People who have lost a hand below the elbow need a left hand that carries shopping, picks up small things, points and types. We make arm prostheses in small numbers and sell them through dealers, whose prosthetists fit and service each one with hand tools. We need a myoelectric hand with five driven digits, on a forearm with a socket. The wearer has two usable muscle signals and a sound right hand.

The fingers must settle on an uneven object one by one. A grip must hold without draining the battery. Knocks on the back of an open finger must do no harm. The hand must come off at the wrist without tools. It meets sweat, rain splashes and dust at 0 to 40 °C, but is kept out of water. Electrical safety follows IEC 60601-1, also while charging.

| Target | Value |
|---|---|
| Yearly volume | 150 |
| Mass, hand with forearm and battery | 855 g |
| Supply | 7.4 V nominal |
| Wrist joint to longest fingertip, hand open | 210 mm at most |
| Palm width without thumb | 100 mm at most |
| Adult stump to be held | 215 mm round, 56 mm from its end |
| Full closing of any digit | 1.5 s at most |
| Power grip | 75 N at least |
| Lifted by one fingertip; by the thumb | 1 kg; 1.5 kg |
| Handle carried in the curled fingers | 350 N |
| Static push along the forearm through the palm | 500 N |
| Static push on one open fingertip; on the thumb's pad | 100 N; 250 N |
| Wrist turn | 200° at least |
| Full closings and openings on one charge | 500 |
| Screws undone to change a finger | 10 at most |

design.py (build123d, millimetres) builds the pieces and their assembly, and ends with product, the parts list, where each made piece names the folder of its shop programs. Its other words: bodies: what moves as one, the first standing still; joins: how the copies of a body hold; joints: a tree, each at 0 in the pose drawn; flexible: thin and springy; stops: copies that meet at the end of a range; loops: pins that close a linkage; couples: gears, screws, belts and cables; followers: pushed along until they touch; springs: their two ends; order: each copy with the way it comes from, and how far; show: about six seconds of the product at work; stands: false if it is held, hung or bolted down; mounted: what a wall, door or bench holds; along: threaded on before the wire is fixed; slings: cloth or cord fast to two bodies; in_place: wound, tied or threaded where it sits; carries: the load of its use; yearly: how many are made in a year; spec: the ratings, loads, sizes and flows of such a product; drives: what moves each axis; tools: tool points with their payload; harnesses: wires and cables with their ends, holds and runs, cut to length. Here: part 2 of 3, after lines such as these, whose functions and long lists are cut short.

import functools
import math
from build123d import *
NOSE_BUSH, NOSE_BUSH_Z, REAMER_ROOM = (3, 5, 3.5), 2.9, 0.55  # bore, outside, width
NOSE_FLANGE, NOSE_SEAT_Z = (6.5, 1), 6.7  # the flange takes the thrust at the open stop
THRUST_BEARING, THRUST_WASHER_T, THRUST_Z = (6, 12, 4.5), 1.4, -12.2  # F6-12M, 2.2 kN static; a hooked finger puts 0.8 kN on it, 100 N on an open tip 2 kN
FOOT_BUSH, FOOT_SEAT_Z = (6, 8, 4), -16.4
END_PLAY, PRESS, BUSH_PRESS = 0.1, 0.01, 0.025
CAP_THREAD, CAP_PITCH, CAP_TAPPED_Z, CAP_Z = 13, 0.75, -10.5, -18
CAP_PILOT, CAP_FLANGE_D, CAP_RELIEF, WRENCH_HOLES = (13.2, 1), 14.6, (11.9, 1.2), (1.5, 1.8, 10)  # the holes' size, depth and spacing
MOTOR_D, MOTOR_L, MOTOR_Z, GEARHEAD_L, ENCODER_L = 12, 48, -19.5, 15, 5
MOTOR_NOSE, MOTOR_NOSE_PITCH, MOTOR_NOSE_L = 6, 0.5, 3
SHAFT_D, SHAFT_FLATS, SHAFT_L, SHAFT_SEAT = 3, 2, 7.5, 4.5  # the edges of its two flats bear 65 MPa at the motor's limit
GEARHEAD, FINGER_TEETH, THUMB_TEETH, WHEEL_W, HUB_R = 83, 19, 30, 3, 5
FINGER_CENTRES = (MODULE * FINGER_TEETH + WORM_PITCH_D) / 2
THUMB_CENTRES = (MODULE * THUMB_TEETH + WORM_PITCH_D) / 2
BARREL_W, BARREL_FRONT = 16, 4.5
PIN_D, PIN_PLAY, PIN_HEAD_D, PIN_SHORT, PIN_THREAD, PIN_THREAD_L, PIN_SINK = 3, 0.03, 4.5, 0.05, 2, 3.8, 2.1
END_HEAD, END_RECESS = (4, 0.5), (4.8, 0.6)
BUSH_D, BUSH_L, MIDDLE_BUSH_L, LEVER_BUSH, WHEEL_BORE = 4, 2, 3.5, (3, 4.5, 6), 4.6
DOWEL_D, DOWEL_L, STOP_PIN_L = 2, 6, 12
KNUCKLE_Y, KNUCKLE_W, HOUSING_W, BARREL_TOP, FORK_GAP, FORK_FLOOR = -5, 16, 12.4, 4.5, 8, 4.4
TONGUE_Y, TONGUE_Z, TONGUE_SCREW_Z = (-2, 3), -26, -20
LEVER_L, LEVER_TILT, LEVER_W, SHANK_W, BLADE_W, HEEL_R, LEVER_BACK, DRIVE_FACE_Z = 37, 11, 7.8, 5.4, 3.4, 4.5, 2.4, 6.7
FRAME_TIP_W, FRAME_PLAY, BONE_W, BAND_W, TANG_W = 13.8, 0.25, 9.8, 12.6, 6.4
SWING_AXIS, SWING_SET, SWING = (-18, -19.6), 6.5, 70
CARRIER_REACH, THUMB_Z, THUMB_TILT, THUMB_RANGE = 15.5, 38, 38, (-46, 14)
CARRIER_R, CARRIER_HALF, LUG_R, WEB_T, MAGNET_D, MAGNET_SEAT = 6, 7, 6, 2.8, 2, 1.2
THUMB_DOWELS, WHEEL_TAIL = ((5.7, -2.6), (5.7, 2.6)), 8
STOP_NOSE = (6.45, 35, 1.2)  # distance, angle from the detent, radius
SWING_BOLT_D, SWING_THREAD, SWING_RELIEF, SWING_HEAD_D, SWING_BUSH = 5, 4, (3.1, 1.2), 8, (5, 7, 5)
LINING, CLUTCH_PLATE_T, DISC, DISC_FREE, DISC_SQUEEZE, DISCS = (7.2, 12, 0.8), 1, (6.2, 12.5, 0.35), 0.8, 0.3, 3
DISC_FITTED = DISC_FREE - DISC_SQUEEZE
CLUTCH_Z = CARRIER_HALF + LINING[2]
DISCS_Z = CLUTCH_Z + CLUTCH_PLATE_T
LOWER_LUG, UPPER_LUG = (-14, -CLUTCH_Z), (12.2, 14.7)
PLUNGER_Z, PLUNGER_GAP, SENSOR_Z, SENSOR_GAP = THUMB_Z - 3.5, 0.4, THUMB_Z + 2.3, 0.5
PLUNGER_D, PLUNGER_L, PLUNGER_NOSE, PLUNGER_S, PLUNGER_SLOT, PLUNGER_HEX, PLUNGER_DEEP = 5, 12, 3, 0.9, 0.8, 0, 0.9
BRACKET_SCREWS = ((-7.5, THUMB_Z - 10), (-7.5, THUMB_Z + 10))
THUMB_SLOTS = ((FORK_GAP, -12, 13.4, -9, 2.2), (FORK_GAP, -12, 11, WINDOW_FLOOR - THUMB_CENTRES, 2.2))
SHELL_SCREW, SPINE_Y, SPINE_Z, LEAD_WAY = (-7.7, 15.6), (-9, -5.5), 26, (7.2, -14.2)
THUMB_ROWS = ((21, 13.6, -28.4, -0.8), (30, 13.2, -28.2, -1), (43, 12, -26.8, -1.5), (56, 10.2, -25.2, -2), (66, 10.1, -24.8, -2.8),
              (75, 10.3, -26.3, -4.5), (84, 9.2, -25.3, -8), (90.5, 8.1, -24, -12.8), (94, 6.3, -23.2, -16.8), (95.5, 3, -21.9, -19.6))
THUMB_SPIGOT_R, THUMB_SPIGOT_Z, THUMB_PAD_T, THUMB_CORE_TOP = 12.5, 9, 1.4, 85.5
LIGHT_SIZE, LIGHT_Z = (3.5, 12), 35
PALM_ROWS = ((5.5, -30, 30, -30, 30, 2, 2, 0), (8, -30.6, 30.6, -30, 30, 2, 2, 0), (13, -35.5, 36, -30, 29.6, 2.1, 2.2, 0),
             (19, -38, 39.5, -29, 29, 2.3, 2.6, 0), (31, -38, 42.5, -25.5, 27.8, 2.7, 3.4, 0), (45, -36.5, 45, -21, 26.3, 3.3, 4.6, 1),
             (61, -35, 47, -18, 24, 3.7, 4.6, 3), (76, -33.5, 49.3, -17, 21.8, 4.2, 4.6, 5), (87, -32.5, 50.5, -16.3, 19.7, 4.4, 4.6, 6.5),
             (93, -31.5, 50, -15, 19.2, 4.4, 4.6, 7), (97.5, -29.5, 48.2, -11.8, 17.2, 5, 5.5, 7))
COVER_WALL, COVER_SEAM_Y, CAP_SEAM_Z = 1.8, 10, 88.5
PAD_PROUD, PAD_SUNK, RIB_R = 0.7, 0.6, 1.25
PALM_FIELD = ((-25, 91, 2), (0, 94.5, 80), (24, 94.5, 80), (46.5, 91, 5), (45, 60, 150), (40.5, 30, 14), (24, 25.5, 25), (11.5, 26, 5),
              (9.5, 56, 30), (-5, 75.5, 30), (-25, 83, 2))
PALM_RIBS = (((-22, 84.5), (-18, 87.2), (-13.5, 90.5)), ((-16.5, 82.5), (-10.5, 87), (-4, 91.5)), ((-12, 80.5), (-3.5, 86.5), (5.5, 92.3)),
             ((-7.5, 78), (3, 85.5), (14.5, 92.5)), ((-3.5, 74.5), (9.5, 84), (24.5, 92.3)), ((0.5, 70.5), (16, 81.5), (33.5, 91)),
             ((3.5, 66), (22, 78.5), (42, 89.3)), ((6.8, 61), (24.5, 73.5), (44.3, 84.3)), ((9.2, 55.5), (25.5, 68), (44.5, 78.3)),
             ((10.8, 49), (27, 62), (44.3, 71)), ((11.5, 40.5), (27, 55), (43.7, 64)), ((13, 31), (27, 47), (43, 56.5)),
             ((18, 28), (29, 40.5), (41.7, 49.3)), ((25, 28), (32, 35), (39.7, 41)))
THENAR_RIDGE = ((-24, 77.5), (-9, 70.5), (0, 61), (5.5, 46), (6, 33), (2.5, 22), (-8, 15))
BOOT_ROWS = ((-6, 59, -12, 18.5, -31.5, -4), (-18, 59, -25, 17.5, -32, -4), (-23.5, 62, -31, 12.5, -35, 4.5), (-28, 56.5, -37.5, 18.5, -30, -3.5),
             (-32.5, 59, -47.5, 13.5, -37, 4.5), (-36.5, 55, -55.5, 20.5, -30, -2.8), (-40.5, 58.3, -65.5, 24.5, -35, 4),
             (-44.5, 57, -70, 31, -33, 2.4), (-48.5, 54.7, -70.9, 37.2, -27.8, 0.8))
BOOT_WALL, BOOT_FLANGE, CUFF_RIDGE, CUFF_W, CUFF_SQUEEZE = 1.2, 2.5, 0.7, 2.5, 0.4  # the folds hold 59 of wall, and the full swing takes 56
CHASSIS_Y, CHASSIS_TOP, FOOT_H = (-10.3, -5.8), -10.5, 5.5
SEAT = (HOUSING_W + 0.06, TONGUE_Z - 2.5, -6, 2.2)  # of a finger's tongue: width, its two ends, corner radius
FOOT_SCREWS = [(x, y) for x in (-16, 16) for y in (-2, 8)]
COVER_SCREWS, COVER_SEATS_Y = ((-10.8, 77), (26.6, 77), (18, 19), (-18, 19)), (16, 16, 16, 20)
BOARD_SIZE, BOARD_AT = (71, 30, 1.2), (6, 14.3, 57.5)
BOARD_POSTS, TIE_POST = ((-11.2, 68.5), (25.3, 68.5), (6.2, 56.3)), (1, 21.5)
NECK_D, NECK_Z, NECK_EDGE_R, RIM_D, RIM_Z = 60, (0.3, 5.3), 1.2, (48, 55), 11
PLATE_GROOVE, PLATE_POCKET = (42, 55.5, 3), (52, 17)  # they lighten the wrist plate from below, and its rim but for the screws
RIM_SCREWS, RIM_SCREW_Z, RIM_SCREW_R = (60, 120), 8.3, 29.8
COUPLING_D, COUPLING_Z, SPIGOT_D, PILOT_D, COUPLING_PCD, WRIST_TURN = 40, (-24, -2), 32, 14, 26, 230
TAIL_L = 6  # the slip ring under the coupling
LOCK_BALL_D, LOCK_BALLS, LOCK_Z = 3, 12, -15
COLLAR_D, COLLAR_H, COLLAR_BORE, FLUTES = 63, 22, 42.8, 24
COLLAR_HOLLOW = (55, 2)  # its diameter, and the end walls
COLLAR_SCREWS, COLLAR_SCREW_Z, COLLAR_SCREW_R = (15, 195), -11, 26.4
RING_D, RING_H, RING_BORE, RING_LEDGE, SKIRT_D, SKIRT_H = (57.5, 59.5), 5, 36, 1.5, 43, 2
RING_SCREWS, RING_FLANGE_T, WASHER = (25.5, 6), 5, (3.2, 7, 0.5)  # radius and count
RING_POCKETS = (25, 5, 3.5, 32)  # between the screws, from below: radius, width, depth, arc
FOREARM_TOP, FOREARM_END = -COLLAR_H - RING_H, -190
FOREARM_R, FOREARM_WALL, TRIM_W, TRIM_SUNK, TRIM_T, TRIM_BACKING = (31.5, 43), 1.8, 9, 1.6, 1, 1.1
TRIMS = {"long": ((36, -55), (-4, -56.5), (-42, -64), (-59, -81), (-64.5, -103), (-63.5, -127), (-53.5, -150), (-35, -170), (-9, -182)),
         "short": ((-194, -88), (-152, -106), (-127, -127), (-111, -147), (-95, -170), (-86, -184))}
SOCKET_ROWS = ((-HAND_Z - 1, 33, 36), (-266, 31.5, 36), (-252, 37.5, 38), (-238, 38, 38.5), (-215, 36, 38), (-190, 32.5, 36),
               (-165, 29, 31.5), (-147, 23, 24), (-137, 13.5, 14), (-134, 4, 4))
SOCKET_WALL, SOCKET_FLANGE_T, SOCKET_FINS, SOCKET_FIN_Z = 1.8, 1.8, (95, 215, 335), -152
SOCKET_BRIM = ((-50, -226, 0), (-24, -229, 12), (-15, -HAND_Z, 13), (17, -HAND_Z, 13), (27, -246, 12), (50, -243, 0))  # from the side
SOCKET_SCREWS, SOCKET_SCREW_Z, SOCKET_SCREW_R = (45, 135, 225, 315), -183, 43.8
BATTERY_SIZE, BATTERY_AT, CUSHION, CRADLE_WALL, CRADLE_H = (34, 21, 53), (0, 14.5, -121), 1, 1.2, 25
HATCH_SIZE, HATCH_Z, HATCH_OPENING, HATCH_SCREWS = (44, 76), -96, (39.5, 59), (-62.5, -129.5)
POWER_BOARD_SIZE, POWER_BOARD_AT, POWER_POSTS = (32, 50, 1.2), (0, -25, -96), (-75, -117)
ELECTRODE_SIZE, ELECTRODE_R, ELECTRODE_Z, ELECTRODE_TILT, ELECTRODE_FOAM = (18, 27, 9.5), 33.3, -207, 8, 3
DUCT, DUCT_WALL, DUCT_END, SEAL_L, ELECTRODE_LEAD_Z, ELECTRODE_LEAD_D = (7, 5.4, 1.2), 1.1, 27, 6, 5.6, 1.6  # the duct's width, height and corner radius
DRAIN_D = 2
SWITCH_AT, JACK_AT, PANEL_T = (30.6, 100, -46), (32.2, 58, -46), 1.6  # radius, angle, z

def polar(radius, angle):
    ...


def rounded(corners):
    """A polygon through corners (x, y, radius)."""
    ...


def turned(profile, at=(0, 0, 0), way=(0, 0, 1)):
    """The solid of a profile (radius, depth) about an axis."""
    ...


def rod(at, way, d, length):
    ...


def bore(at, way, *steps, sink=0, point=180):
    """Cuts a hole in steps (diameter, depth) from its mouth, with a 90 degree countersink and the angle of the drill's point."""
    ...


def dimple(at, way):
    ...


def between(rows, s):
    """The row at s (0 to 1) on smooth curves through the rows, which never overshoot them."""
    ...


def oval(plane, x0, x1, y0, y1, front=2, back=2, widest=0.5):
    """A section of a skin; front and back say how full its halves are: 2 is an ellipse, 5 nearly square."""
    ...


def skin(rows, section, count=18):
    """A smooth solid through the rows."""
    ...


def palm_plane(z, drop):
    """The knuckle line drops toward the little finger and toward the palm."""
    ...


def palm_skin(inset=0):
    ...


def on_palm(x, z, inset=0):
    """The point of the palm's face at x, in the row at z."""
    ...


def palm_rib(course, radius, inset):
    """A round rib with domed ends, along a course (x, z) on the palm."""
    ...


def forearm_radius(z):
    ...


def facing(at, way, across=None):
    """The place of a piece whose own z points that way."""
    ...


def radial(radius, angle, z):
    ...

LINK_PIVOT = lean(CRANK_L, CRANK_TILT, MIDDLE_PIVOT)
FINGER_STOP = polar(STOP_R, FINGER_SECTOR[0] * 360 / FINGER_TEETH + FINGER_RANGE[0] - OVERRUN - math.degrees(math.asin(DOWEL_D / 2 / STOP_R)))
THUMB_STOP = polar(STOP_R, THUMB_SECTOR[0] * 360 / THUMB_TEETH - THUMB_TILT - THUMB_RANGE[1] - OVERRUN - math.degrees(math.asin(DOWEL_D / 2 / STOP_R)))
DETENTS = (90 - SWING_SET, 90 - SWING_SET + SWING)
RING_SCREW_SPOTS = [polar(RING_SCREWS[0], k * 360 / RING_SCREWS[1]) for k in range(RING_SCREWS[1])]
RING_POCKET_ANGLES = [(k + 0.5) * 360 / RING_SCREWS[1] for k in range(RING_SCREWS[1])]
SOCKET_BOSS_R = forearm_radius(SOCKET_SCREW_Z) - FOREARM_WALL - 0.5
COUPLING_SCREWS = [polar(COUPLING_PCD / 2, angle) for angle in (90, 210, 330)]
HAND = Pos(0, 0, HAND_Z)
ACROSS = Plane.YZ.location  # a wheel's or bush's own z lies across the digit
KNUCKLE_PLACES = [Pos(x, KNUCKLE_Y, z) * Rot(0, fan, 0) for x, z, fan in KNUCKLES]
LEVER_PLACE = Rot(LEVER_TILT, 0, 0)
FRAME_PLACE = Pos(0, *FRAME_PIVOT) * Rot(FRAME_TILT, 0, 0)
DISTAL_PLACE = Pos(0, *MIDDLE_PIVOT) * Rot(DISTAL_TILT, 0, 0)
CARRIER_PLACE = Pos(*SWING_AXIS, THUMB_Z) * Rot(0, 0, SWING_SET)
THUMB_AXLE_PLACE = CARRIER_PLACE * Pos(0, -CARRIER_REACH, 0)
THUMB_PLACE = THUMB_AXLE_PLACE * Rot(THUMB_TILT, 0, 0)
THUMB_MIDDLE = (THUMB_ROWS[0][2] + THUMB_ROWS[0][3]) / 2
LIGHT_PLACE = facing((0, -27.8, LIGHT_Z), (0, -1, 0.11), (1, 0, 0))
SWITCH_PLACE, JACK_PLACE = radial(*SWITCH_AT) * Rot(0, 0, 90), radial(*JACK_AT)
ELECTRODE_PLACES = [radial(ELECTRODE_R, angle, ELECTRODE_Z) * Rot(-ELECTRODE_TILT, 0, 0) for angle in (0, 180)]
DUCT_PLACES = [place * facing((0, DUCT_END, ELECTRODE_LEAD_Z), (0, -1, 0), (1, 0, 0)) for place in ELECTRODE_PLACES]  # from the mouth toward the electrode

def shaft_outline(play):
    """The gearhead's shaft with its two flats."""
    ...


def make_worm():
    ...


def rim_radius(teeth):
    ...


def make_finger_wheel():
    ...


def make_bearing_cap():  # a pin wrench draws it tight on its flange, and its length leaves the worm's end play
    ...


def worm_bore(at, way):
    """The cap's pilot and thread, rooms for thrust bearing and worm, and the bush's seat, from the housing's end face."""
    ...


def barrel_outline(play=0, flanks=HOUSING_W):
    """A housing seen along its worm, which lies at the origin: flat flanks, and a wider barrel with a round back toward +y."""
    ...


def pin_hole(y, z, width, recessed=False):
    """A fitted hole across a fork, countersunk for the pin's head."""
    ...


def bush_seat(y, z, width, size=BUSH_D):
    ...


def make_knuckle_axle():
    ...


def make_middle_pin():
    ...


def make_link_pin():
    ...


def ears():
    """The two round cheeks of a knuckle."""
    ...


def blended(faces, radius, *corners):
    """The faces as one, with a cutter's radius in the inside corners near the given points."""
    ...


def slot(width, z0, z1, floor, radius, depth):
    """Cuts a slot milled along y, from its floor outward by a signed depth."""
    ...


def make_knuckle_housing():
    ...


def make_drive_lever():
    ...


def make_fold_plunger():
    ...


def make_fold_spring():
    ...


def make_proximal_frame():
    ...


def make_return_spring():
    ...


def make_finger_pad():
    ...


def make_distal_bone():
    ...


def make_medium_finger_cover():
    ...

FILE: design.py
def make_thumb_carrier():
    with BuildPart() as carrier:
        with BuildSketch(Plane.YZ):
            with Locations((-CARRIER_REACH, 0)):
                Circle(HUB_R)
                Rectangle(CARRIER_REACH, 2 * HUB_R, align=(Align.MIN, Align.CENTER))
        extrude(amount=CARRIER_R + 1, both=True)
        with BuildSketch():
            arm = Pos(0, -12) * Face.make_rect(LEVER_W, 24)
            add(blended([arm, Face(Wire.make_circle(CARRIER_R))], 3.2, (-LEVER_W / 2, -4.6), (LEVER_W / 2, -4.6)))
        extrude(amount=CARRIER_HALF, both=True, mode=Mode.INTERSECT)
        Cylinder(CARRIER_R, 2 * CARRIER_HALF)
        reach, turn, radius = STOP_NOSE
        flank = math.degrees(math.acos((CARRIER_R - 0.05 - radius) / reach))
        with BuildSketch():  # a nose meets the bracket's web at each end of the swing
            for angle in (DETENTS[0] - turn, DETENTS[1] + turn):
                add(rounded([(0, 0, 0), (*polar(CARRIER_R - 0.05, angle - flank), 0), (*polar(reach + radius / math.cos(math.radians(flank)), angle), radius),
                             (*polar(CARRIER_R - 0.05, angle + flank), 0)]))
        extrude(amount=CARRIER_HALF, both=True)
        with BuildSketch():
            with Locations((0, -CARRIER_REACH)):
                SlotCenterToCenter(2 * WHEEL_TAIL, WHEEL_W + 0.2, rotation=90)
        extrude(amount=10, both=True, mode=Mode.SUBTRACT)
        for side in (-1, 1):
            bore((0, 0, side * CARRIER_HALF), (0, 0, -side), (SWING_BUSH[1], CARRIER_HALF), sink=SWING_BUSH[1] + 0.6)
        bush_seat(-CARRIER_REACH, 0, LEVER_W)
        for y, z in THUMB_DOWELS:
            bore((LEVER_W / 2, y - CARRIER_REACH, z), (-1, 0, 0), (DOWEL_D, LEVER_W))
        for angle in DETENTS:
            dimple((*polar(CARRIER_R, angle), PLUNGER_Z - THUMB_Z), (*polar(-1, angle), 0))
        bore((*polar(CARRIER_R, DETENTS[0]), SENSOR_Z - THUMB_Z), (*polar(-1, DETENTS[0]), 0), (MAGNET_D + 0.1, MAGNET_SEAT), point=118)
    return carrier.part


def make_clutch_plate():  # its straight edge lies at the bracket's web, so that it can't turn
    with BuildPart() as plate:
        with BuildSketch():
            Circle(DISC[1] / 2)
            Rectangle(DISC[1], CHASSIS_Y[0] - WEB_T - SWING_AXIS[1] - 0.2, align=(Align.CENTER, Align.MIN))
            Circle(DISC[0] / 2, mode=Mode.SUBTRACT)
        extrude(amount=CLUTCH_PLATE_T)
    return plate.part


def swing_bolt_profile():
    """Thread, relief, the shoulder that seats on the lower lug and so sets the springs' force, the guide of plate and springs, and the head in the upper lug."""
    shank, guide, head = (SWING_BOLT_D - PIN_PLAY) / 2, DISC[0] / 2 - 0.1, (SWING_HEAD_D - PIN_PLAY) / 2
    thread, relief, (end, shoulder), seat = SWING_THREAD / 2, SWING_RELIEF[0] / 2, LOWER_LUG, DISCS_Z + DISCS * DISC_FITTED
    return [(thread - 0.45, end), (thread, end + 0.45), (thread, shoulder - SWING_RELIEF[1]), (relief, shoulder - SWING_RELIEF[1]), (relief, shoulder),
            (shank, shoulder), (shank, CLUTCH_Z - 0.3), (guide, CLUTCH_Z + 0.2), (guide, seat),
            (head - 0.3, seat), (head, seat + 0.3), (head, UPPER_LUG[1])]


def make_swing_bolt():
    profile = swing_bolt_profile()
    with BuildPart() as bolt:
        add(turned([(0, profile[0][1]), *profile, (0, profile[-1][1])]))
        bore((0, 0, profile[-1][1]), (0, 0, -1), (2.5, 2.4), point=140)
        with BuildSketch(Plane.XY.offset(profile[-1][1])):
            RegularPolygon(1.26, 6, major_radius=False)
        extrude(amount=-2, mode=Mode.SUBTRACT)
    return bolt.part


def make_thumb_frame():
    back, end, (inner, front) = 0.02 - THUMB_CENTRES - BARREL_W / 2, -8, SPINE_Y
    with BuildPart() as frame:
        with BuildSketch(Plane.YZ):
            side = rounded([(0, -4, 0), (-11, end, 3), (back, end, 6.5), (back, -CAP_Z, 0), (inner, -CAP_Z, 0), (inner, SPINE_Z, 0.6),
                            (front, SPINE_Z, 1), (front, 8.6, 3.2), (2.6, 8.6, 2.2), (2.6, 0, 0)])
            add(blended([side, Face(Wire.make_circle(HUB_R))], 3.2, (-1.8, -4.7), (2.6, 4.3)))
        extrude(amount=KNUCKLE_W / 2, both=True)
        extrude(Pos(0, -THUMB_CENTRES) * Rot(0, 0, 180) * barrel_outline(), 30, both=True, mode=Mode.INTERSECT)
        add(ears())
        for size in THUMB_SLOTS:
            slot(*size, 18)
        worm_bore((0, -THUMB_CENTRES, -CAP_Z), (0, 0, -1))
        pin_hole(0, 0, KNUCKLE_W)
        bore((HOUSING_W / 2, *THUMB_STOP), (-1, 0, 0), (DOWEL_D, HOUSING_W))
        bore((HOUSING_W / 2, *SHELL_SCREW), (-1, 0, 0), (2.5, HOUSING_W))
    return frame.part


@functools.cache
def thumb_skin(inset=0, back=None):
    """The thumb's outside, or what lies deeper by an inset; with a wall at the back, the room for the motor."""
    rows = [(z, half - inset, y0 + (back or inset), y1 - inset, 2 + min(z - THUMB_ROWS[0][0], 40) / 40) for z, half, y0, y1 in THUMB_ROWS]
    if inset:
        rows = [(rows[0][0] + 0.5, *rows[0][1:]), *rows[1:-3 if back else -2]]
    return skin(rows, lambda z, half, y0, y1, n: oval(Plane.XY.offset(z), -half, half, y0, y1, n, n))


def thumb_core():
    """The shell under the rubber."""
    return thumb_skin(THUMB_PAD_T).split(Plane.XY.offset(THUMB_CORE_TOP), keep=Keep.BOTTOM)


def thumb_pad_side():
    """What the rubber takes of the thumb, seen from the side."""
    return rounded([(5, 26, 0), (-19.5, 26, 3.5), (-19, 64, 60), (-18, 85, 4), (-30, 93, 0), (-30, 100, 0), (5, 100, 0)])


def make_thumb_shell():
    root, r, play = THUMB_ROWS[0][0], THUMB_SPIGOT_R, 0.15
    ridge = [(r, root - CUFF_W - 2.5), (r + CUFF_RIDGE, root - CUFF_W - 0.8), (r + CUFF_RIDGE, root - CUFF_W), (r, root - CUFF_W)]  # keeps the cuff
    with BuildPart() as shell:
        add(thumb_skin())
        extrude(Plane.YZ * thumb_pad_side(), 20, both=True, mode=Mode.SUBTRACT)
        add(thumb_core())
        add(turned([(0, THUMB_SPIGOT_Z), (r - 0.4, THUMB_SPIGOT_Z), (r, THUMB_SPIGOT_Z + 3), *ridge, (r, root), (0, root)], (0, THUMB_MIDDLE, 0)))
        add(thumb_skin(THUMB_PAD_T + 1.4, 1.7).split(Plane.XY.offset(SPINE_Z)), mode=Mode.SUBTRACT)
        with BuildPart(mode=Mode.SUBTRACT):  # seat of the frame and its spine
            with BuildSketch(Plane.YZ):
                ledge, front, wheel = SPINE_Y[0] - play, SPINE_Y[1] + play, rim_radius(THUMB_TEETH) + 0.45
                add(rounded([(-30, 0, 0), (0, 0, 0), (0, wheel, 0), (front, wheel, 0), (front, SPINE_Z + 1, 0), (ledge, SPINE_Z + 1, 0),
                             (ledge, -CAP_Z, 0), (-30, -CAP_Z, 0)]))
            extrude(amount=KNUCKLE_W, both=True)
            extrude(Pos(0, -THUMB_CENTRES) * Rot(0, 0, 180) * barrel_outline(play), 30, mode=Mode.INTERSECT)
        with BuildSketch():  # ways for the motor and for the lead, which is taped straight along it
            with Locations((0, -THUMB_CENTRES)):
                Circle(CAP_FLANGE_D / 2 + 0.3)
            with Locations(LEAD_WAY):
                RectangleRounded(8, 5, 2)
        extrude(amount=SPINE_Z + 2, mode=Mode.SUBTRACT)
        for side in (-1, 1):
            bore((side * 15, *SHELL_SCREW), (-side, 0, 0), (5, 15 - HOUSING_W / 2 - 1.8), (2.7, 15))
        with BuildSketch(Plane(LIGHT_PLACE)):
            RectangleRounded(LIGHT_SIZE[0] + 0.1, LIGHT_SIZE[1] + 0.1, 1.45)
        extrude(amount=3, both=True, mode=Mode.SUBTRACT)
    return shell.part


@functools.cache
def thumb_outside():
    """The thumb's skin with the pad's grooves."""
    with BuildPart() as outside:
        add(thumb_skin())
        with BuildPart(mode=Mode.PRIVATE) as grooves:
            with BuildSketch(Plane.YZ):  # four round the tip
                for k in range(4):
                    with Locations(Pos(-6.6 - 1.1 * k, 77 + 3.2 * k) * Rot(0, 0, -8)):
                        SlotOverall(16, 1.4)
            extrude(amount=15, both=True)
            with BuildSketch(Plane.XZ):  # one along the pad, and two hairpins round it
                with Locations((0, 40)):
                    for width, mode in ((11.6, Mode.ADD), (9.2, Mode.SUBTRACT), (6.4, Mode.ADD), (4, Mode.SUBTRACT), (1.2, Mode.ADD)):
                        SlotCenterToCenter(43, width, rotation=90, mode=mode)
                Rectangle(14, 67, mode=Mode.SUBTRACT)
            extrude(amount=8)
            add(thumb_skin(0.5), mode=Mode.SUBTRACT)
        add(grooves.part, mode=Mode.SUBTRACT)
    return outside.part


def make_thumb_pad():
    with BuildPart() as pad:
        add(thumb_outside())
        extrude(Plane.YZ * thumb_pad_side(), 20, both=True, mode=Mode.INTERSECT)
        add(thumb_core(), mode=Mode.SUBTRACT)
    return pad.part


@functools.cache
def boot_skin(wall=0, flange=0):
    """The boot's outside; what lies deeper by a wall, square to each fold's flank; or what stands out by a flange."""
    rows, sections = [between(BOOT_ROWS, k / 47) for k in range(48)], []
    rims = [[Vector(x0, (top_y + low_y) / 2, (top_z + low_z) / 2), Vector(x1, (top_y + low_y) / 2, (top_z + low_z) / 2),
             Vector(0, low_y, low_z), Vector(0, top_y, top_z)] for top_y, top_z, low_y, low_z, x0, x1 in rows]
    for k, (left, right, low, top) in enumerate(rims):
        plane = Plane(low, x_dir=(1, 0, 0), z_dir=Vector(1, 0, 0).cross(top - low))
        runs = [(q - p).normalized() for p, q in zip(rims[max(k - 1, 0)], rims[min(k + 1, len(rims) - 1)])]
        a, b, c, d = (wall / max(abs(run.dot(plane.z_dir)), 0.42) - flange for run in runs)
        sections.append(oval(plane, left.X + a, right.X - b, c, (top - low).length - d, widest=0.52))
    return Solid.make_loft(sections)


def make_thumb_boot():
    root = THUMB_ROWS[0][0]
    cuff = THUMB_SPIGOT_R - CUFF_SQUEEZE  # stretched over the thumb's root
    seat = [(0, THUMB_SPIGOT_Z + 3), (cuff, THUMB_SPIGOT_Z + 3), (cuff, root), (14, root), (18, root + 2.5), (18, root + 5), (0, root + 5)]
    with BuildPart() as boot:
        add(boot_skin())
        add(boot_skin(flange=BOOT_FLANGE) & palm_skin(COVER_WALL + 0.05))  # a flange, bonded behind the palm cover
        add(THUMB_PLACE * turned(seat, (0, THUMB_MIDDLE, 0)), mode=Mode.SUBTRACT)
        add(palm_skin(COVER_WALL + 1.2), mode=Mode.SUBTRACT)
        add(boot_skin(BOOT_WALL) - THUMB_PLACE * rod((0, THUMB_MIDDLE, root - CUFF_W), (0, 0, 1), 35, 8), mode=Mode.SUBTRACT)
    return boot.part


# ---------------------------------------------------------------- palm
def make_chassis():
    front, back = CHASSIS_Y
    floor = NECK_Z[1]
    tops = [(place * Pos(0, 0, CHASSIS_TOP)).position for place in KNUCKLE_PLACES]
    with BuildPart() as chassis:
        with BuildSketch(Plane.XZ.offset(-back)):
            add(rounded([(-20, floor, 0), (20, floor, 0), (20, 12.5, 3.2), (29.5, 20, 8), (42.3, tops[3].Z - 1, 1),
                         (tops[2].X, tops[2].Z, 0), (tops[1].X, tops[1].Z, 0), (-24.5, tops[0].Z, 1), (-24.5, 17, 3), (-20, 12.5, 3.2)]))
            add(rounded([(-2, 24.5, 3.5), (23, 24.5, 3.5), (29.5, 49, 3.5), (-2, 49, 3.5)]), mode=Mode.SUBTRACT)  # the thumb's lead passes here
            with Locations((-17.5, 58), (-2.3, 61), (15.6, 61)):
                SlotOverall(16, 7, rotation=90, mode=Mode.SUBTRACT)
        extrude(amount=back - front)
        with BuildSketch(Plane.XZ.offset(-back)):  # feet, and posts for the board and the thumb's lead
            with Locations(*[(side * 14.5, floor + FOOT_H / 2) for side in (-1, 1)]):
                Rectangle(11, FOOT_H)
            with Locations(*BOARD_POSTS, TIE_POST):
                SlotOverall(5.4, 4.4, rotation=90)
        extrude(amount=back - BOARD_AT[1])
        for place in KNUCKLE_PLACES:  # a seat for each finger's tongue
            with BuildSketch(Plane(place * Plane.XZ.offset(-TONGUE_Y[0]).location)):
                with Locations((0, (SEAT[1] + SEAT[2]) / 2)):
                    RectangleRounded(SEAT[0], SEAT[2] - SEAT[1], SEAT[3])
            extrude(amount=-3, mode=Mode.SUBTRACT)
            at = (place * Pos(0, front - KNUCKLE_Y, TONGUE_SCREW_Z)).position
            bore(at, (0, 1, 0), (3.2, 5), sink=6.72)
        for x, z in BOARD_POSTS:
            bore((x, BOARD_AT[1], z), (0, -1, 0), (2, 4.6), (1.6, 5.8), point=140)
        for x, y in FOOT_SCREWS:
            bore((x, y, floor), (0, 0, 1), (3.2, FOOT_H))
        holes = [*((at, 2.8) for at in COVER_SCREWS[:3]), (COVER_SCREWS[3], 2.5), *((at, 3) for at in BRACKET_SCREWS),
                 ((SWING_AXIS[0], PLUNGER_Z), 5), ((SWING_AXIS[0], SENSOR_Z), 4.1)]
        for (x, z), d in holes:
            bore((x, front, z), (0, 1, 0), (d, back - front))
    return chassis.part


def make_control_board():
    with BuildPart() as board:
        with BuildSketch():
            RectangleRounded(*BOARD_SIZE[:2], 1)
            with Locations(*[(BOARD_AT[0] - x, z - BOARD_AT[2]) for x, z in BOARD_POSTS]):
                Circle(1.1, mode=Mode.SUBTRACT)
        extrude(amount=BOARD_SIZE[2])
    return board.part


@functools.cache
def palm_shell():
    """Both covers as one: a hollow skin with a roof between the knuckles, and bosses behind the palm."""
    with BuildPart() as room:
        add(palm_skin(COVER_WALL))
        split(bisect_by=palm_plane(PALM_ROWS[-1][0] - 1.5, PALM_ROWS[-1][-1]), keep=Keep.BOTTOM)
        for x, z in COVER_SCREWS[:3]:
            add(rod((x, CHASSIS_Y[0], z), (0, -1, 0), 7.5, 30), mode=Mode.SUBTRACT)
    outline = Pos(0, FINGER_CENTRES, -14) * barrel_outline(0.3, BARREL_W)
    opening = Solid.extrude(outline, (0, 0, 22)).split(Plane.XZ.offset(HUB_R + 0.2), keep=Keep.BOTTOM)
    clear = HUB_R + 0.5
    notch = rounded([(-15, -clear, 0), (clear, -clear, clear - 0.2), (clear, 9, 0), (-15, 9, 0)])
    with BuildPart() as shell:
        add(palm_skin())
        add(room.part, mode=Mode.SUBTRACT)
        for place in KNUCKLE_PLACES:
            add(place * opening, mode=Mode.SUBTRACT)
            extrude(place * ACROSS * notch, KNUCKLE_W / 2 + END_HEAD[1] + 0.2, both=True, mode=Mode.SUBTRACT)
    return shell.part


def palm_side(gap):
    """The room that the palm cover takes; the back cover keeps the knuckle cap and a strip along the little finger's edge."""
    with BuildPart() as side:
        with BuildSketch(Plane.YZ):
            add(rounded([(-50, 0, 0), (gap, 0, 0), (gap, 12, 5), (COVER_SEAM_Y + gap, 21, 8), (COVER_SEAM_Y + gap, 110, 0), (-50, 110, 0)]))
        extrude(amount=60, both=True)
        with BuildSketch(Plane.XY.offset(CAP_SEAM_Z + gap).rotated((0, 6, 0))):
            with Locations((0, 20.5 + gap)):
                Rectangle(140, 60)
        extrude(amount=40, mode=Mode.SUBTRACT)
        with BuildSketch(Plane.YZ.offset(25)):
            add(rounded([(gap - 2, 26 + gap, 6), (30, 26 + gap, 0), (30, 90, 0), (gap - 2, 73 - gap, 6)]))
        extrude(amount=40, mode=Mode.SUBTRACT)
    return side.part


def palm_field(play):
    """The ribbed field's outline as a prism through the palm's face."""
    corners = [(on_palm(x, z).X, on_palm(x, z).Z, r) for x, z, r in PALM_FIELD]
    outline = rounded(corners).outer_wire()
    return Solid.extrude(Plane.XZ * Face(outline.offset_2d(play) if play else outline), (0, -40, 0))


def make_palm_cover():
    with BuildPart() as cover:
        add(palm_shell())
        add(palm_side(0), mode=Mode.INTERSECT)
        add(palm_field(0.15) - palm_skin(PAD_SUNK), mode=Mode.SUBTRACT)
        add(palm_rib(THENAR_RIDGE, 3, 1.8) - palm_skin(COVER_WALL / 2))
        add(boot_skin(), mode=Mode.SUBTRACT)
        for x, z in COVER_SCREWS[:3]:  # for heat-set inserts
            bore((x, CHASSIS_Y[0], z), (0, -1, 0), (3.5, 4.6))
    return cover.part


def make_back_cover():
    with BuildPart() as cover:
        add(palm_shell())
        add(palm_side(0.15), mode=Mode.SUBTRACT)
        seam = Pos(0, 0, CAP_SEAM_Z) * Rot(0, 6, 0) * Pos(-60, -30, -0.45) * Solid.make_box(120, 60, 0.8)  # the knuckle cap's seam runs on over the back
        add(seam - palm_skin(PAD_SUNK), mode=Mode.SUBTRACT)
        for (x, z), seat in zip(COVER_SCREWS, COVER_SEATS_Y):  # pillars that bear on the chassis
            pillar = [(0, CHASSIS_Y[1]), (2.6, CHASSIS_Y[1]), (2.6, seat - 3), (3.8, seat - 1.5), (3.8, 40), (0, 40)]
            add(turned(pillar, (x, 0, z), (0, 1, 0)) & palm_skin(COVER_WALL / 2))
            bore((x, 40, z), (0, -1, 0), (5, 40 - seat), (2.8, 50))
        for angle in RIM_SCREWS:  # pads that bear on the wrist plate's rim
            add(rod((*polar(RIM_D[1] / 2 + 0.05, angle), RIM_SCREW_Z), (*polar(1, angle), 0), 5.2, 1.8))
            bore((*polar(35, angle), RIM_SCREW_Z), (*polar(-1, angle), 0), (5, 35 - RIM_SCREW_R), (2.8, 9))
    return cover.part


def make_palm_pad():
    with BuildPart() as pad:
        add(palm_skin(-PAD_PROUD))
        add(palm_field(0), mode=Mode.INTERSECT)
        for course in PALM_RIBS:
            add(palm_rib(course, RIB_R, -PAD_PROUD - 0.1))
        add(palm_skin(PAD_SUNK), mode=Mode.SUBTRACT)
    return pad.part


# ---------------------------------------------------------------- wrist and forearm
def plate_pocket():
    size, back = PLATE_POCKET
    with BuildSketch() as pocket:
        Circle(size / 2)
        split(bisect_by=Plane.XZ.offset(-back))
        fillet(pocket.vertices().group_by(Axis.Y)[-1], 3)
    return pocket.face()


def make_wrist_plate():
    (low, high), r, (inner, outer) = NECK_Z, NECK_D / 2, (d / 2 for d in RIM_D)
    near, far, depth = PLATE_GROOVE
    groove = [(near / 2, low), (near / 2, low + depth), (far / 2, low + depth), (far / 2, low)]
    with BuildPart() as plate:
        add(turned([(PILOT_D / 2, low), *groove, (r, low), (r, high), (outer, high), (outer, RIM_Z - 0.5),
                    (outer - 0.5, RIM_Z), (inner, RIM_Z), (inner, high), (PILOT_D / 2, high)]))
        fillet(plate.edges().filter_by(GeomType.CIRCLE).group_by(SortBy.RADIUS)[-1], NECK_EDGE_R)
        extrude(plate_pocket().moved(Pos(0, 0, high)), RIM_Z, dir=(0, 0, 1), mode=Mode.SUBTRACT)
        for x, y in FOOT_SCREWS:
            bore((x, y, high), (0, 0, -1), (3, high))
        for x, y in COUPLING_SCREWS:
            bore((x, y, high), (0, 0, -1), (3.2, high), sink=6.72)
        for angle in RIM_SCREWS:
            bore((*polar(outer, angle), RIM_SCREW_Z), (*polar(-1, angle), 0), (2.5, 5))
    return plate.part

def make_wrist_ring():
    sleeve, foot, ledge, seat = COLLAR_BORE / 2 - 0.1, FOREARM_TOP - SKIRT_H, COUPLING_Z[0] - RING_LEDGE, COUPLING_D / 2
    with BuildPart() as ring:
        add(turned([(seat + 0.5, COUPLING_Z[1]), (sleeve - 0.5, COUPLING_Z[1]), (sleeve, COUPLING_Z[1] - 0.5), (sleeve, -COLLAR_H),
                    (RING_D[0] / 2, -COLLAR_H), (RING_D[1] / 2, FOREARM_TOP), (SKIRT_D / 2, FOREARM_TOP), (SKIRT_D / 2, foot + 0.5),
                    (SKIRT_D / 2 - 0.5, foot), (seat, foot), (seat, ledge), (RING_BORE / 2, ledge),
                    (RING_BORE / 2, COUPLING_Z[0]), (seat, COUPLING_Z[0]), (seat, COUPLING_Z[1] - 0.5)]))
        for angle in COLLAR_SCREWS:
            bore((*polar(sleeve, angle), COLLAR_SCREW_Z), (*polar(-1, angle), 0), (3.2, 5))
        for x, y in RING_SCREW_SPOTS:
            bore((x, y, FOREARM_TOP), (0, 0, 1), (3, RING_H))
        radius, width, depth, arc = RING_POCKETS
        with BuildSketch(Plane.XY.offset(FOREARM_TOP)):
            for middle in RING_POCKET_ANGLES:
                SlotArc(Edge.make_circle(radius, start_angle=middle - arc / 2, end_angle=middle + arc / 2), width)
        extrude(amount=depth, mode=Mode.SUBTRACT)
    return ring.part


def make_collar():  # the wearer holds it, and turns the hand back past the last detent to draw it off
    r, (hollow, wall) = COLLAR_D / 2, COLLAR_HOLLOW
    with BuildPart() as collar:
        with BuildSketch(Plane.XZ):
            add(rounded([(COLLAR_BORE / 2, 0, 0), (r, 0, 1.8), (r, -8, 2), (r - 0.8, -11, 4), (r, -14, 2), (r, -COLLAR_H, 1.8), (COLLAR_BORE / 2, -COLLAR_H, 0.8)]))
        revolve(axis=Axis.Z)
        with BuildPart(mode=Mode.SUBTRACT):  # hollow but for a boss at each screw
            add(rod((0, 0, -wall), (0, 0, -1), hollow, COLLAR_H - 2 * wall))
            for angle in COLLAR_SCREWS:
                add(rod((0, 0, COLLAR_SCREW_Z), (*polar(1, angle), 0), 9, r), mode=Mode.SUBTRACT)
        with PolarLocations(r + 1.4, FLUTES):  # flutes, each with a wider hollow at the waist
            Cylinder(2.9, 3 * COLLAR_H, mode=Mode.SUBTRACT)
        with Locations((0, 0, -COLLAR_H / 2)), PolarLocations(r + 3.2, FLUTES):
            Sphere(5.4, mode=Mode.SUBTRACT)
        for angle in COLLAR_SCREWS:
            bore((*polar(r, angle), COLLAR_SCREW_Z), (*polar(-1, angle), 0), (5.9, r - COLLAR_SCREW_R), (3.3, 12))
    return collar.part


def trim_band(course, width, top_width, height, base=0):
    """A strip that winds over the forearm on the floor of its groove."""
    flat = Edge.make_spline([(0.6 * angle, z, 0) for angle, z in course])
    spots = [flat @ (k / 24) for k in range(25)]
    points = [Vector(*polar(forearm_radius(p.Y) - TRIM_SUNK, p.X / 0.6), p.Y) for p in spots]
    sections = []
    for k, point in enumerate(points):
        way = (points[min(k + 1, 24)] - points[max(k - 1, 0)]).normalized()
        side = way.cross(Vector(point.X, point.Y, 0)).normalized()
        point += way * (width - TRIM_W) * ((k == 24) - (k == 0))

        def at(across, up):
            p = point + side * across
            return p + side.cross(way) * (forearm_radius(p.Z) - TRIM_SUNK + up - math.hypot(p.X, p.Y))

        floor, top = [at(s * width / 2, base) for s in (-1, 0, 1)], [at(s * top_width / 2, height) for s in (1, 0, -1)]
        sections.append(Wire([Edge.make_spline(floor, parameters=[0, 1, 2]), Edge.make_line(floor[2], top[0]),
                              Edge.make_spline(top, parameters=[0, 1, 2]), Edge.make_line(top[2], floor[0])]))
    return Solid.make_loft(sections)


def trim(size):
    with BuildPart() as strip:
        add(trim_band(TRIMS[size], TRIM_W, TRIM_W - 0.6, TRIM_T))
    return strip.part


def make_long_trim():
    return trim("long")


def make_short_trim():
    return trim("short")


def forearm_cone(inset):
    return turned([(0, FOREARM_TOP), (FOREARM_R[0] - inset, FOREARM_TOP), (FOREARM_R[1] - inset, FOREARM_END), (0, FOREARM_END)]).rotate(Axis.Z, 200)


def hatch_prism(size, extra=0):
    """An outline on the forearm's back."""
    x, z = (side / 2 + extra for side in size)
    return Solid.extrude(Plane.XZ * rounded([(s * x, HATCH_Z + t * z, 3 + extra) for s, t in ((-1, -1), (1, -1), (1, 1), (-1, 1))]), (0, 50, 0))


def hatch_seat(z):
    """Where the hatch lies on a boss of the shell."""
    return 0, forearm_radius(z) - FOREARM_WALL - 1.2, z


def make_forearm_shell():
    (top, low), seat, lip = FOREARM_R, SKIRT_D / 2 + 0.1, FOREARM_TOP - RING_FLANGE_T
    with BuildPart() as shell:
        with BuildSketch(Plane.XZ):  # the wrist ring is screwed to the flange inside its top
            add(rounded([(seat, FOREARM_TOP, 0.5), (top, FOREARM_TOP, 1), (low, FOREARM_END, 0.4), (low - FOREARM_WALL, FOREARM_END, 0.4),
                         (forearm_radius(lip - 12) - FOREARM_WALL, lip - 12, 0), (RING_SCREWS[0] + WASHER[1] / 2 + 0.2, lip, 0), (seat, lip, 0)]))
        revolve(axis=Axis.Z)
        for course in TRIMS.values():
            add(trim_band(course, TRIM_W + 2.5, TRIM_W + 5, 0.8, -TRIM_BACKING))
            add(trim_band(course, TRIM_W + 0.4, TRIM_W + 3, TRIM_SUNK + 0.6), mode=Mode.SUBTRACT)
        for place, size, hole in ((SWITCH_PLACE, (16, 22), (13, 19.2, 0.2)), (JACK_PLACE, (14, 14), (8.2, 8.2, 4.05))):  # flat seats
            panel = Plane(place)
            with BuildPart():
                with BuildSketch(panel.offset(-PANEL_T)):
                    RectangleRounded(size[0] + 3, size[1] + 3, 2.5)
                extrude(amount=6)
                add(forearm_cone(0.5), mode=Mode.INTERSECT)
            for plane, depth in ((panel, 5), (panel.offset(-PANEL_T), -3)):
                with BuildSketch(plane):
                    RectangleRounded(*size, 1)
                extrude(amount=depth, mode=Mode.SUBTRACT)
            with BuildSketch(panel):
                RectangleRounded(*hole)
            extrude(amount=-PANEL_T, mode=Mode.SUBTRACT)
        # The battery's hatch lies flush on a ledge
        add((hatch_prism(HATCH_SIZE, 1.5) & forearm_cone(1)) - forearm_cone(FOREARM_WALL + 1.4))
        add(hatch_prism(HATCH_SIZE, 0.25) - forearm_cone(FOREARM_WALL + 0.1), mode=Mode.SUBTRACT)
        add(hatch_prism(HATCH_OPENING), mode=Mode.SUBTRACT)
        for z in HATCH_SCREWS:
            add(rod(hatch_seat(z), (0, -1, 0), 7.5, 4.2))
            add(rod(Vector(hatch_seat(z)) + (0, 0.6, 0), (0, -1, 0), 10, 1.6) - hatch_prism(HATCH_OPENING))
            bore(hatch_seat(z), (0, 1, 0), (7.4, 4))
            bore(hatch_seat(z), (0, -1, 0), (3.5, 5))
        for x, y in RING_SCREW_SPOTS:
            bore((x, y, lip), (0, 0, 1), (3.4, RING_FLANGE_T))
        bore((0, seat, lip - DRAIN_D / 2 - 0.1), (0, 1, 0), (DRAIN_D, 15))  # drains the bay when the arm hangs
        for z in POWER_POSTS:
            add(rod((0, POWER_BOARD_AT[1], z), (0, -1, 0), 7, 20) & forearm_cone(1))
            bore((0, POWER_BOARD_AT[1], z), (0, -1, 0), (3.5, 5.6))
        for angle in SOCKET_SCREWS:  # a pad for each screw of the socket
            at, inward = (*polar(SOCKET_SCREW_R, angle), SOCKET_SCREW_Z), (*polar(-1, angle), 0)
            add(rod(at, inward, 9, SOCKET_SCREW_R - SOCKET_BOSS_R))
            bore(at, inward, (3.2, 5))
    return shell.part


def make_battery_hatch():  # the pack comes out with it, in its cradle
    length, width = (side + 2 * CUSHION for side in BATTERY_SIZE[:2])
    floor = Plane(BATTERY_AT).offset(-CUSHION)
    with BuildPart() as hatch:
        add(hatch_prism(HATCH_SIZE) - forearm_cone(FOREARM_WALL))
        for z in HATCH_SCREWS:
            add(rod(hatch_seat(z), (0, 1, 0), 7, 5))
        with BuildSketch(floor.offset(-CRADLE_WALL)):
            RectangleRounded(length + 2 * CRADLE_WALL, width + 2 * CRADLE_WALL, 3 + CRADLE_WALL)
            with Locations((-10, width), (10, width)):
                Rectangle(1.5, width)
        extrude(amount=CRADLE_H + CRADLE_WALL)
        add(forearm_cone(0), mode=Mode.INTERSECT)
        with BuildSketch(floor):
            RectangleRounded(length, width, 3)
        extrude(amount=CRADLE_H, mode=Mode.SUBTRACT)
        for z in HATCH_SCREWS:
            bore(hatch_seat(z), (0, 1, 0), (2.8, FOREARM_WALL), (5, 5))
    return hatch.part


def make_power_board():
    with BuildPart() as board:
        with BuildSketch():
            RectangleRounded(*POWER_BOARD_SIZE[:2], 1)
            with Locations(*[(0, z - POWER_BOARD_AT[2]) for z in POWER_POSTS]):
                Circle(1.35, mode=Mode.SUBTRACT)
        extrude(amount=POWER_BOARD_SIZE[2])
    return board.part


def socket_skin(wall=0):
    rows = []
    for k, (z, half, depth) in enumerate(SOCKET_ROWS):
        a, b = SOCKET_ROWS[max(k - 1, 0)], SOCKET_ROWS[min(k + 1, len(SOCKET_ROWS) - 1)]
        out, up = polar(wall, math.degrees(math.atan2(a[1] - b[1], b[0] - a[0])))
        rows.append((z + up, half + out, depth + out))
    return skin(rows, lambda z, half, depth: oval(Plane.XY.offset(z), -half, half, -depth, depth), 24)


def make_inner_socket():  # a stock size, which the fitter reshapes to the wearer's scan
    width, length, high = ELECTRODE_SIZE
    with BuildPart() as blister:
        with BuildSketch():
            RectangleRounded(width + 3.2, length + 3.2, 4.6)
        extrude(amount=high + ELECTRODE_FOAM + 1.3)
        fillet(blister.edges().group_by(Axis.Z)[-1], 1.5)
    with BuildPart() as socket:
        add(socket_skin(SOCKET_WALL))
        extrude(Plane.YZ * rounded([*SOCKET_BRIM, (50, 0, 0), (-50, 0, 0)]), 50, both=True, mode=Mode.INTERSECT)
        add(rod((0, 0, FOREARM_END), (0, 0, -1), 2 * FOREARM_R[1], SOCKET_FLANGE_T))  # the shell's end bears on this flange
        for angle in SOCKET_SCREWS:
            with BuildSketch(Plane(radial(SOCKET_BOSS_R, angle, SOCKET_SCREW_Z))):
                add(rounded([(-4, FOREARM_END - SOCKET_SCREW_Z, 0), (4, FOREARM_END - SOCKET_SCREW_Z, 0), (4, 4, 3.5), (-4, 4, 3.5)]))
            extrude(amount=-10)
        for angle in SOCKET_FINS:  # they bear on the shell, so that the socket can't rock
            edge = [(forearm_radius(z) - FOREARM_WALL - 0.1, z, 1) for z in (SOCKET_FIN_Z - 4, SOCKET_FIN_Z + 4)]
            extrude(Rot(0, 0, angle) * (Plane.XZ * rounded([(15, SOCKET_FIN_Z - 14, 0), *edge, (15, SOCKET_FIN_Z + 4, 0)])), 1, both=True)
        for place in ELECTRODE_PLACES:  # a blister for each electrode and the foam behind it
            add(place * blister.part)
        with BuildSketch(*DUCT_PLACES):
            with Locations((0, -DUCT_WALL / 2)):
                RectangleRounded(DUCT[0] + 2 * DUCT_WALL, DUCT[1] + 3 * DUCT_WALL, DUCT[2] + DUCT_WALL)
        extrude(amount=DUCT_END - length / 2)
        add(socket_skin(), mode=Mode.SUBTRACT)
        for place in ELECTRODE_PLACES:
            with BuildSketch(Plane(place).offset(-2)):
                RectangleRounded(width + 0.6, length + 0.6, 3.3)
            extrude(amount=high + ELECTRODE_FOAM + 2, mode=Mode.SUBTRACT)
        with BuildSketch(*DUCT_PLACES):
            RectangleRounded(*DUCT)
        extrude(amount=DUCT_END - length / 2, mode=Mode.SUBTRACT)
        for angle in SOCKET_SCREWS:  # for heat-set inserts
            bore((*polar(SOCKET_BOSS_R, angle), SOCKET_SCREW_Z), (*polar(-1, angle), 0), (4, 4.8))
    return socket.part


# ---------------------------------------------------------------- bought parts
def make_screw(d, length, head):
    """A socket screw with a cap, button or countersunk head."""
    r, tip = d / 2, 0.12 * d
    size, high = {"cap": ({2: 1.9, 2.5: 2.25, 3: 2.75}.get(d), d), "button": (0.94 * d, 0.56 * d), "sunk": (1.12 * d, 0)}[head]
    crown = {"cap": [(r, 0), (size, 0), (size, 0.9 * high), (0.92 * size, high)],
             "button": [(r, 0), (size, 0), (size, 0.2 * high), (0.8 * size, 0.7 * high), (0.5 * size, high)],
             "sunk": [(r, r - size), (size, 0)]}[head]
    with BuildPart() as screw:
        add(turned([(0, -length), (r - tip, -length), (r, tip - length), *crown, (0, high)]))
        with BuildSketch(Plane.XY.offset(high)):
            RegularPolygon(d / 3 if head == "sunk" else 0.39 * d, 6, major_radius=False)
        extrude(amount=-0.36 * d, mode=Mode.SUBTRACT)
    return screw.part


def make_end_screw():
    (size, high), r = END_HEAD, PIN_THREAD / 2
    with BuildPart() as screw:
        add(turned([(0, -3), (r - 0.25, -3), (r, -2.75), (r, 0), (size / 2, 0), (size / 2, high - 0.2), (size / 2 - 0.2, high), (0, high)]))
        with BuildSketch(Plane.XY.offset(high)):
            RegularPolygon(0.65, 6, major_radius=False)
        extrude(amount=-0.9, mode=Mode.SUBTRACT)
    return screw.part


def make_ring(inside, outside, length):
    with BuildPart() as ring:
        with BuildSketch():
            Circle(outside / 2)
            if inside:
                Circle(inside / 2, mode=Mode.SUBTRACT)
        extrude(amount=length)
    return ring.part


def make_thrust_race():
    """The thrust bearing's shaft washer with its cage of balls."""
    inside, outside, height = THRUST_BEARING[0] / 2, THRUST_BEARING[1] / 2 - 0.1, THRUST_BEARING[2]
    with BuildPart() as race:
        add(turned([(inside, height), (outside, height), (outside, height - THRUST_WASHER_T), (outside - 0.3, height - THRUST_WASHER_T),
                    (outside - 0.3, THRUST_WASHER_T + 0.05), (inside + 0.4, THRUST_WASHER_T + 0.05),
                    (inside + 0.4, height - THRUST_WASHER_T), (inside, height - THRUST_WASHER_T)]))
    return race.part


def make_gearmotor():
    r = MOTOR_D / 2
    seams = [point for z in (ENCODER_L - MOTOR_L, -GEARHEAD_L) for point in ((r, z - 0.3), (r - 0.3, z), (r, z + 0.3))]
    with BuildPart() as motor:
        add(turned([(0, -MOTOR_L), (r, -MOTOR_L), *seams, (r, 0), (MOTOR_NOSE / 2, 0), (MOTOR_NOSE / 2, MOTOR_NOSE_L), (0, MOTOR_NOSE_L)]))
        bore((0, 0, MOTOR_NOSE_L), (0, 0, -1), (SHAFT_D + 0.04, MOTOR_NOSE_L))
    return motor.part


def make_gearmotor_shaft():
    with BuildPart() as shaft:
        add(rod((0, 0, 0), (0, 0, 1), SHAFT_D, SHAFT_L - SHAFT_SEAT))
        with BuildSketch(Plane.XY.offset(SHAFT_L)):
            add(shaft_outline(0))
        extrude(amount=-SHAFT_SEAT)
    return shaft.part


def make_bush(inside, outside, length):
    return make_ring(inside, outside + BUSH_PRESS, length)


def make_nose_bush():
    with BuildPart() as bush:
        add(make_bush(*NOSE_BUSH))
        add(make_ring(NOSE_BUSH[0], *NOSE_FLANGE))
    return bush.part


def make_disc_spring():  # as fitted; the lowest lies on its rim, and the bolt's head bears on the top one's inner edge
    inside, outside, thickness = DISC
    with BuildPart() as disc:
        add(turned([(outside / 2, 0), (outside / 2, thickness), (inside / 2, DISC_FITTED), (inside / 2, DISC_FITTED - thickness)]))
    return disc.part


def make_plunger_body():
    r = PLUNGER_NOSE / 2
    lip = 0.12 * r
    mouth = math.sqrt(r * r - max(0, r - PLUNGER_S - lip) ** 2) + 0.02
    with BuildPart() as body:
        with Locations((0, 0, -PLUNGER_L / 2)):
            Cylinder(PLUNGER_D / 2, PLUNGER_L)
        chamfer(body.edges().filter_by(GeomType.CIRCLE), 0.08 * PLUNGER_D)
        with Locations((0, 0, -lip / 2)):
            Cylinder(mouth, lip, mode=Mode.SUBTRACT)  # rolled in, keeps the ball
        with Locations((0, 0, -lip - 0.3 * PLUNGER_L)):
            Cylinder(r + 0.05, 0.6 * PLUNGER_L, mode=Mode.SUBTRACT)  # room for the spring
        if PLUNGER_SLOT:
            with Locations((0, 0, PLUNGER_DEEP / 2 - PLUNGER_L)):
                Box(2 * PLUNGER_D, PLUNGER_SLOT, PLUNGER_DEEP, mode=Mode.SUBTRACT)
        else:
            with BuildSketch(Plane.XY.offset(-PLUNGER_L)):
                RegularPolygon(PLUNGER_HEX / 2, 6, major_radius=False)
            extrude(amount=PLUNGER_DEEP, mode=Mode.SUBTRACT)
    return body.part


def make_plunger_ball():
    with BuildPart() as ball:
        with Locations((0, 0, PLUNGER_S - PLUNGER_NOSE / 2)):
            Sphere(PLUNGER_NOSE / 2)
    return ball.part


def make_status_light():
    with BuildPart() as light:
        with BuildSketch():
            RectangleRounded(*LIGHT_SIZE, 1.4)
        extrude(amount=-3.8)
    return light.part


def make_coupling_socket():
    low, high = COUPLING_Z
    with BuildPart() as socket:
        add(rod((0, 0, low), (0, 0, 1), COUPLING_D - 0.05, high - low))
        add(rod((0, 0, low), (0, 0, -1), 26, TAIL_L))
        bore((0, 0, high), (0, 0, -1), (SPIGOT_D, 17), sink=SPIGOT_D + 1)
        add(rod((0, 0, low), (0, 0, 1), 7, 18))  # the coaxial plug
        with Locations((0, 0, LOCK_Z)), PolarLocations(SPIGOT_D / 2 + 0.2, LOCK_BALLS, start_angle=15):
            Sphere(LOCK_BALL_D / 2)
        for angle in COLLAR_SCREWS:
            bore((*polar(COUPLING_D / 2, angle), COLLAR_SCREW_Z), (*polar(-1, angle), 0), (3, 5))
    return socket.part


def make_coupling_spigot():
    high = COUPLING_Z[1]
    with BuildPart() as spigot:
        add(turned([(0, NECK_Z[1]), (PILOT_D / 2 - 0.02, NECK_Z[1]), (PILOT_D / 2 - 0.02, NECK_Z[0]), (20, NECK_Z[0]), (20, high + 0.05),
                    (SPIGOT_D / 2 - 0.03, high + 0.05), (SPIGOT_D / 2 - 0.03, high - 16), (3.55, high - 16), (3.55, -5), (0, -5)]))
        with Locations((0, 0, LOCK_Z)):
            Torus(SPIGOT_D / 2 + 0.2, LOCK_BALL_D / 2 + 0.03, mode=Mode.SUBTRACT)
        for x, y in COUPLING_SCREWS:
            bore((x, y, NECK_Z[0]), (0, 0, -1), (3, 7))
    return spigot.part


def make_battery():
    with BuildPart() as battery:
        with BuildSketch():
            RectangleRounded(*BATTERY_SIZE[:2], 2)
        extrude(amount=BATTERY_SIZE[2])
    return battery.part


def make_battery_cushion():  # foam tape round and under the pack, which the cradle squeezes by a third
    length, width, _ = BATTERY_SIZE
    with BuildPart() as cushion:
        with BuildSketch(Plane.XY.offset(-CUSHION)):
            RectangleRounded(length + 3 * CUSHION, width + 3 * CUSHION, 3.5)
        extrude(amount=CRADLE_H)
        with BuildSketch():
            RectangleRounded(length, width, 2)
        extrude(amount=CRADLE_H, mode=Mode.SUBTRACT)
    return cushion.part


def make_electrode():
    with BuildPart() as electrode:
        with BuildSketch():
            RectangleRounded(*ELECTRODE_SIZE[:2], 3)
        extrude(amount=ELECTRODE_SIZE[2])
        with GridLocations(1, 9, 1, 3):  # skin contacts
            Box(12, 4, 1)
    return electrode.part


def make_electrode_foam():  # the stump presses the electrode back into it, so that the contacts stay on the skin
    with BuildPart() as foam:
        with BuildSketch(Plane.XY.offset(ELECTRODE_SIZE[2])):
            RectangleRounded(ELECTRODE_SIZE[0] - 3, ELECTRODE_SIZE[1] - 2, 2)
        extrude(amount=ELECTRODE_FOAM)
    return foam.part


def make_lead_seal():  # it fills the duct's mouth round and between the PVC wires, and leaves them free to follow the electrode
    with BuildPart() as seal:
        with BuildSketch():
            RectangleRounded(*DUCT)
            Circle(ELECTRODE_LEAD_D / 2, mode=Mode.SUBTRACT)
        extrude(amount=SEAL_L)
    return seal.part


def make_switch_body():
    with BuildPart() as body:
        with Locations((0, 0, 1)):
            Box(15, 21, 2)
        with Locations((0, 0, -5.5)):
            Box(12.8, 19, 11)
        with BuildSketch(Plane.YZ):  # sprung wings
            Polygon((-10.2, -PANEL_T), (-9, -9), (9, -9), (10.2, -PANEL_T), align=None)
        extrude(amount=2.5, both=True)
        add(rod((-5.05, 0, 0), (1, 0, 0), 15.1, 10.1), mode=Mode.SUBTRACT)
        with Locations((0, -3.5, -14), (0, 3.5, -14)):
            Box(4.8, 0.8, 6)
    return body.part


def make_switch_rocker():
    with BuildPart() as rocker:
        with BuildSketch(Plane.YZ):
            Circle(7.5)
            Polygon((-9, 5.8), (0, 3), (9, 2.4), (9, 9), (-9, 9), align=None, mode=Mode.SUBTRACT)
        extrude(amount=5, both=True)
    return rocker.part


def make_charge_socket():  # takes a 5.5 x 2.1 barrel plug
    with BuildPart() as jack:
        add(turned([(0, -13), (3.25, -13), (3.25, -8), (4, -8), (4, 0), (5, 0), (5, 2), (2.85, 2), (2.85, -7), (1, -7), (1, 1), (0, 1)]))
    return jack.part


def make_socket_nut():
    with BuildPart() as nut:
        with BuildSketch():
            RegularPolygon(5.5, 6, major_radius=False)
            Circle(4, mode=Mode.SUBTRACT)
        extrude(amount=2)
    return nut.part


# ---------------------------------------------------------------- places in the product
knuckles = [HAND * place for place in KNUCKLE_PLACES]
levers, frames, distals = ([k * place for k in knuckles] for place in (LEVER_PLACE, FRAME_PLACE, DISTAL_PLACE))
links = [k * Pos(0, *LINK_PIVOT) for k in knuckles]
carrier, thumb_axle, thumb = HAND * CARRIER_PLACE, HAND * THUMB_AXLE_PLACE, HAND * THUMB_PLACE
drives = [k * Pos(0, FINGER_CENTRES, 0) for k in knuckles] + [thumb * Pos(0, -THUMB_CENTRES, 0) * Rot(180, 0, 0)]
worms = [d * Rot(0, 0, turn - 90) for d, turn in zip(drives, [0] * 4 + [THUMB_TILT * THUMB_TEETH])]
axles = knuckles + frames + [thumb_axle]
pivots = [(p, KNUCKLE_W) for p in axles] + [(p, BONE_W - 2 * END_RECESS[1]) for p in distals] + [(p, FRAME_TIP_W) for p in links]
stop_pins = [k * Pos(0, *FINGER_STOP) for k in knuckles] + [thumb * Pos(0, *THUMB_STOP)]
forks = [(p, HOUSING_W) for p in frames] + [(thumb_axle, LEVER_W)] + [(p, BONE_W) for p in links]
bushes = [p * Pos(side * (w - BUSH_L - 0.4) / 2, 0, 0) for p, w in forks for side in (-1, 1)]
electrodes, ducts = ([HAND * place for place in places] for places in (ELECTRODE_PLACES, DUCT_PLACES))
switch, jack = HAND * SWITCH_PLACE, HAND * JACK_PLACE
battery_top = HAND * Pos(BATTERY_AT) * Pos(0, 0, BATTERY_SIZE[2])
ring_washers = [HAND * facing((x, y, FOREARM_TOP - RING_FLANGE_T), (0, 0, -1)) for x, y in RING_SCREW_SPOTS]
socket_washers = [HAND * radial(SOCKET_SCREW_R, angle, SOCKET_SCREW_Z) for angle in SOCKET_SCREWS]
hatch_seats = [HAND * facing(hatch_seat(z), (0, 1, 0)) for z in HATCH_SCREWS]
power_posts = [HAND * facing((0, POWER_BOARD_AT[1], z), (0, 1, 0)) for z in POWER_POSTS]
inserts = [HAND * facing((x, CHASSIS_Y[0], z), (0, 1, 0)) for x, z in COVER_SCREWS[:3]] + hatch_seats + power_posts
plunger = HAND * facing((SWING_AXIS[0], SWING_AXIS[1] + CARRIER_R + PLUNGER_GAP, PLUNGER_Z), (0, -1, 0))
sensor = HAND * facing((SWING_AXIS[0], SWING_AXIS[1] + CARRIER_R + SENSOR_GAP, SENSOR_Z), (0, 1, 0))
FORWARD, BACKWARD = (0, -1, 0), (0, 1, 0)

if __name__ == "__main__":
    housing, lever, frame, bone = make_knuckle_housing(), make_drive_lever(), make_proximal_frame(), make_distal_bone()
    worm, wheel, cap, spring, pad = make_worm(), make_finger_wheel(), make_bearing_cap(), make_return_spring(), make_finger_pad()
    axle, middle_pin, link_pin, medium_cover = make_knuckle_axle(), make_middle_pin(), make_link_pin(), make_medium_finger_cover()
    motor, shaft, electrode, lining, disc = make_gearmotor(), make_gearmotor_shaft(), make_electrode(), make_ring(*LINING), make_disc_spring()
    thrust_race, thrust_washer = make_thrust_race(), make_ring(THRUST_BEARING[0] + 0.2, THRUST_BEARING[1], THRUST_WASHER_T)
    bush, middle_bush = (make_bush(PIN_D, BUSH_D, length) for length in (BUSH_L, MIDDLE_BUSH_L))
    nose_bush, foot_bush, swing_bush, lever_bush = make_nose_bush(), make_bush(*FOOT_BUSH), make_bush(*SWING_BUSH), make_bush(*LEVER_BUSH)
    fold_plunger, fold_spring, stop_pin = make_fold_plunger(), make_fold_spring(), make_ring(0, DOWEL_D + PRESS, STOP_PIN_L)
    dowel, insert = make_ring(0, DOWEL_D + PRESS, DOWEL_L), make_ring(2.5, 3.5, -4)
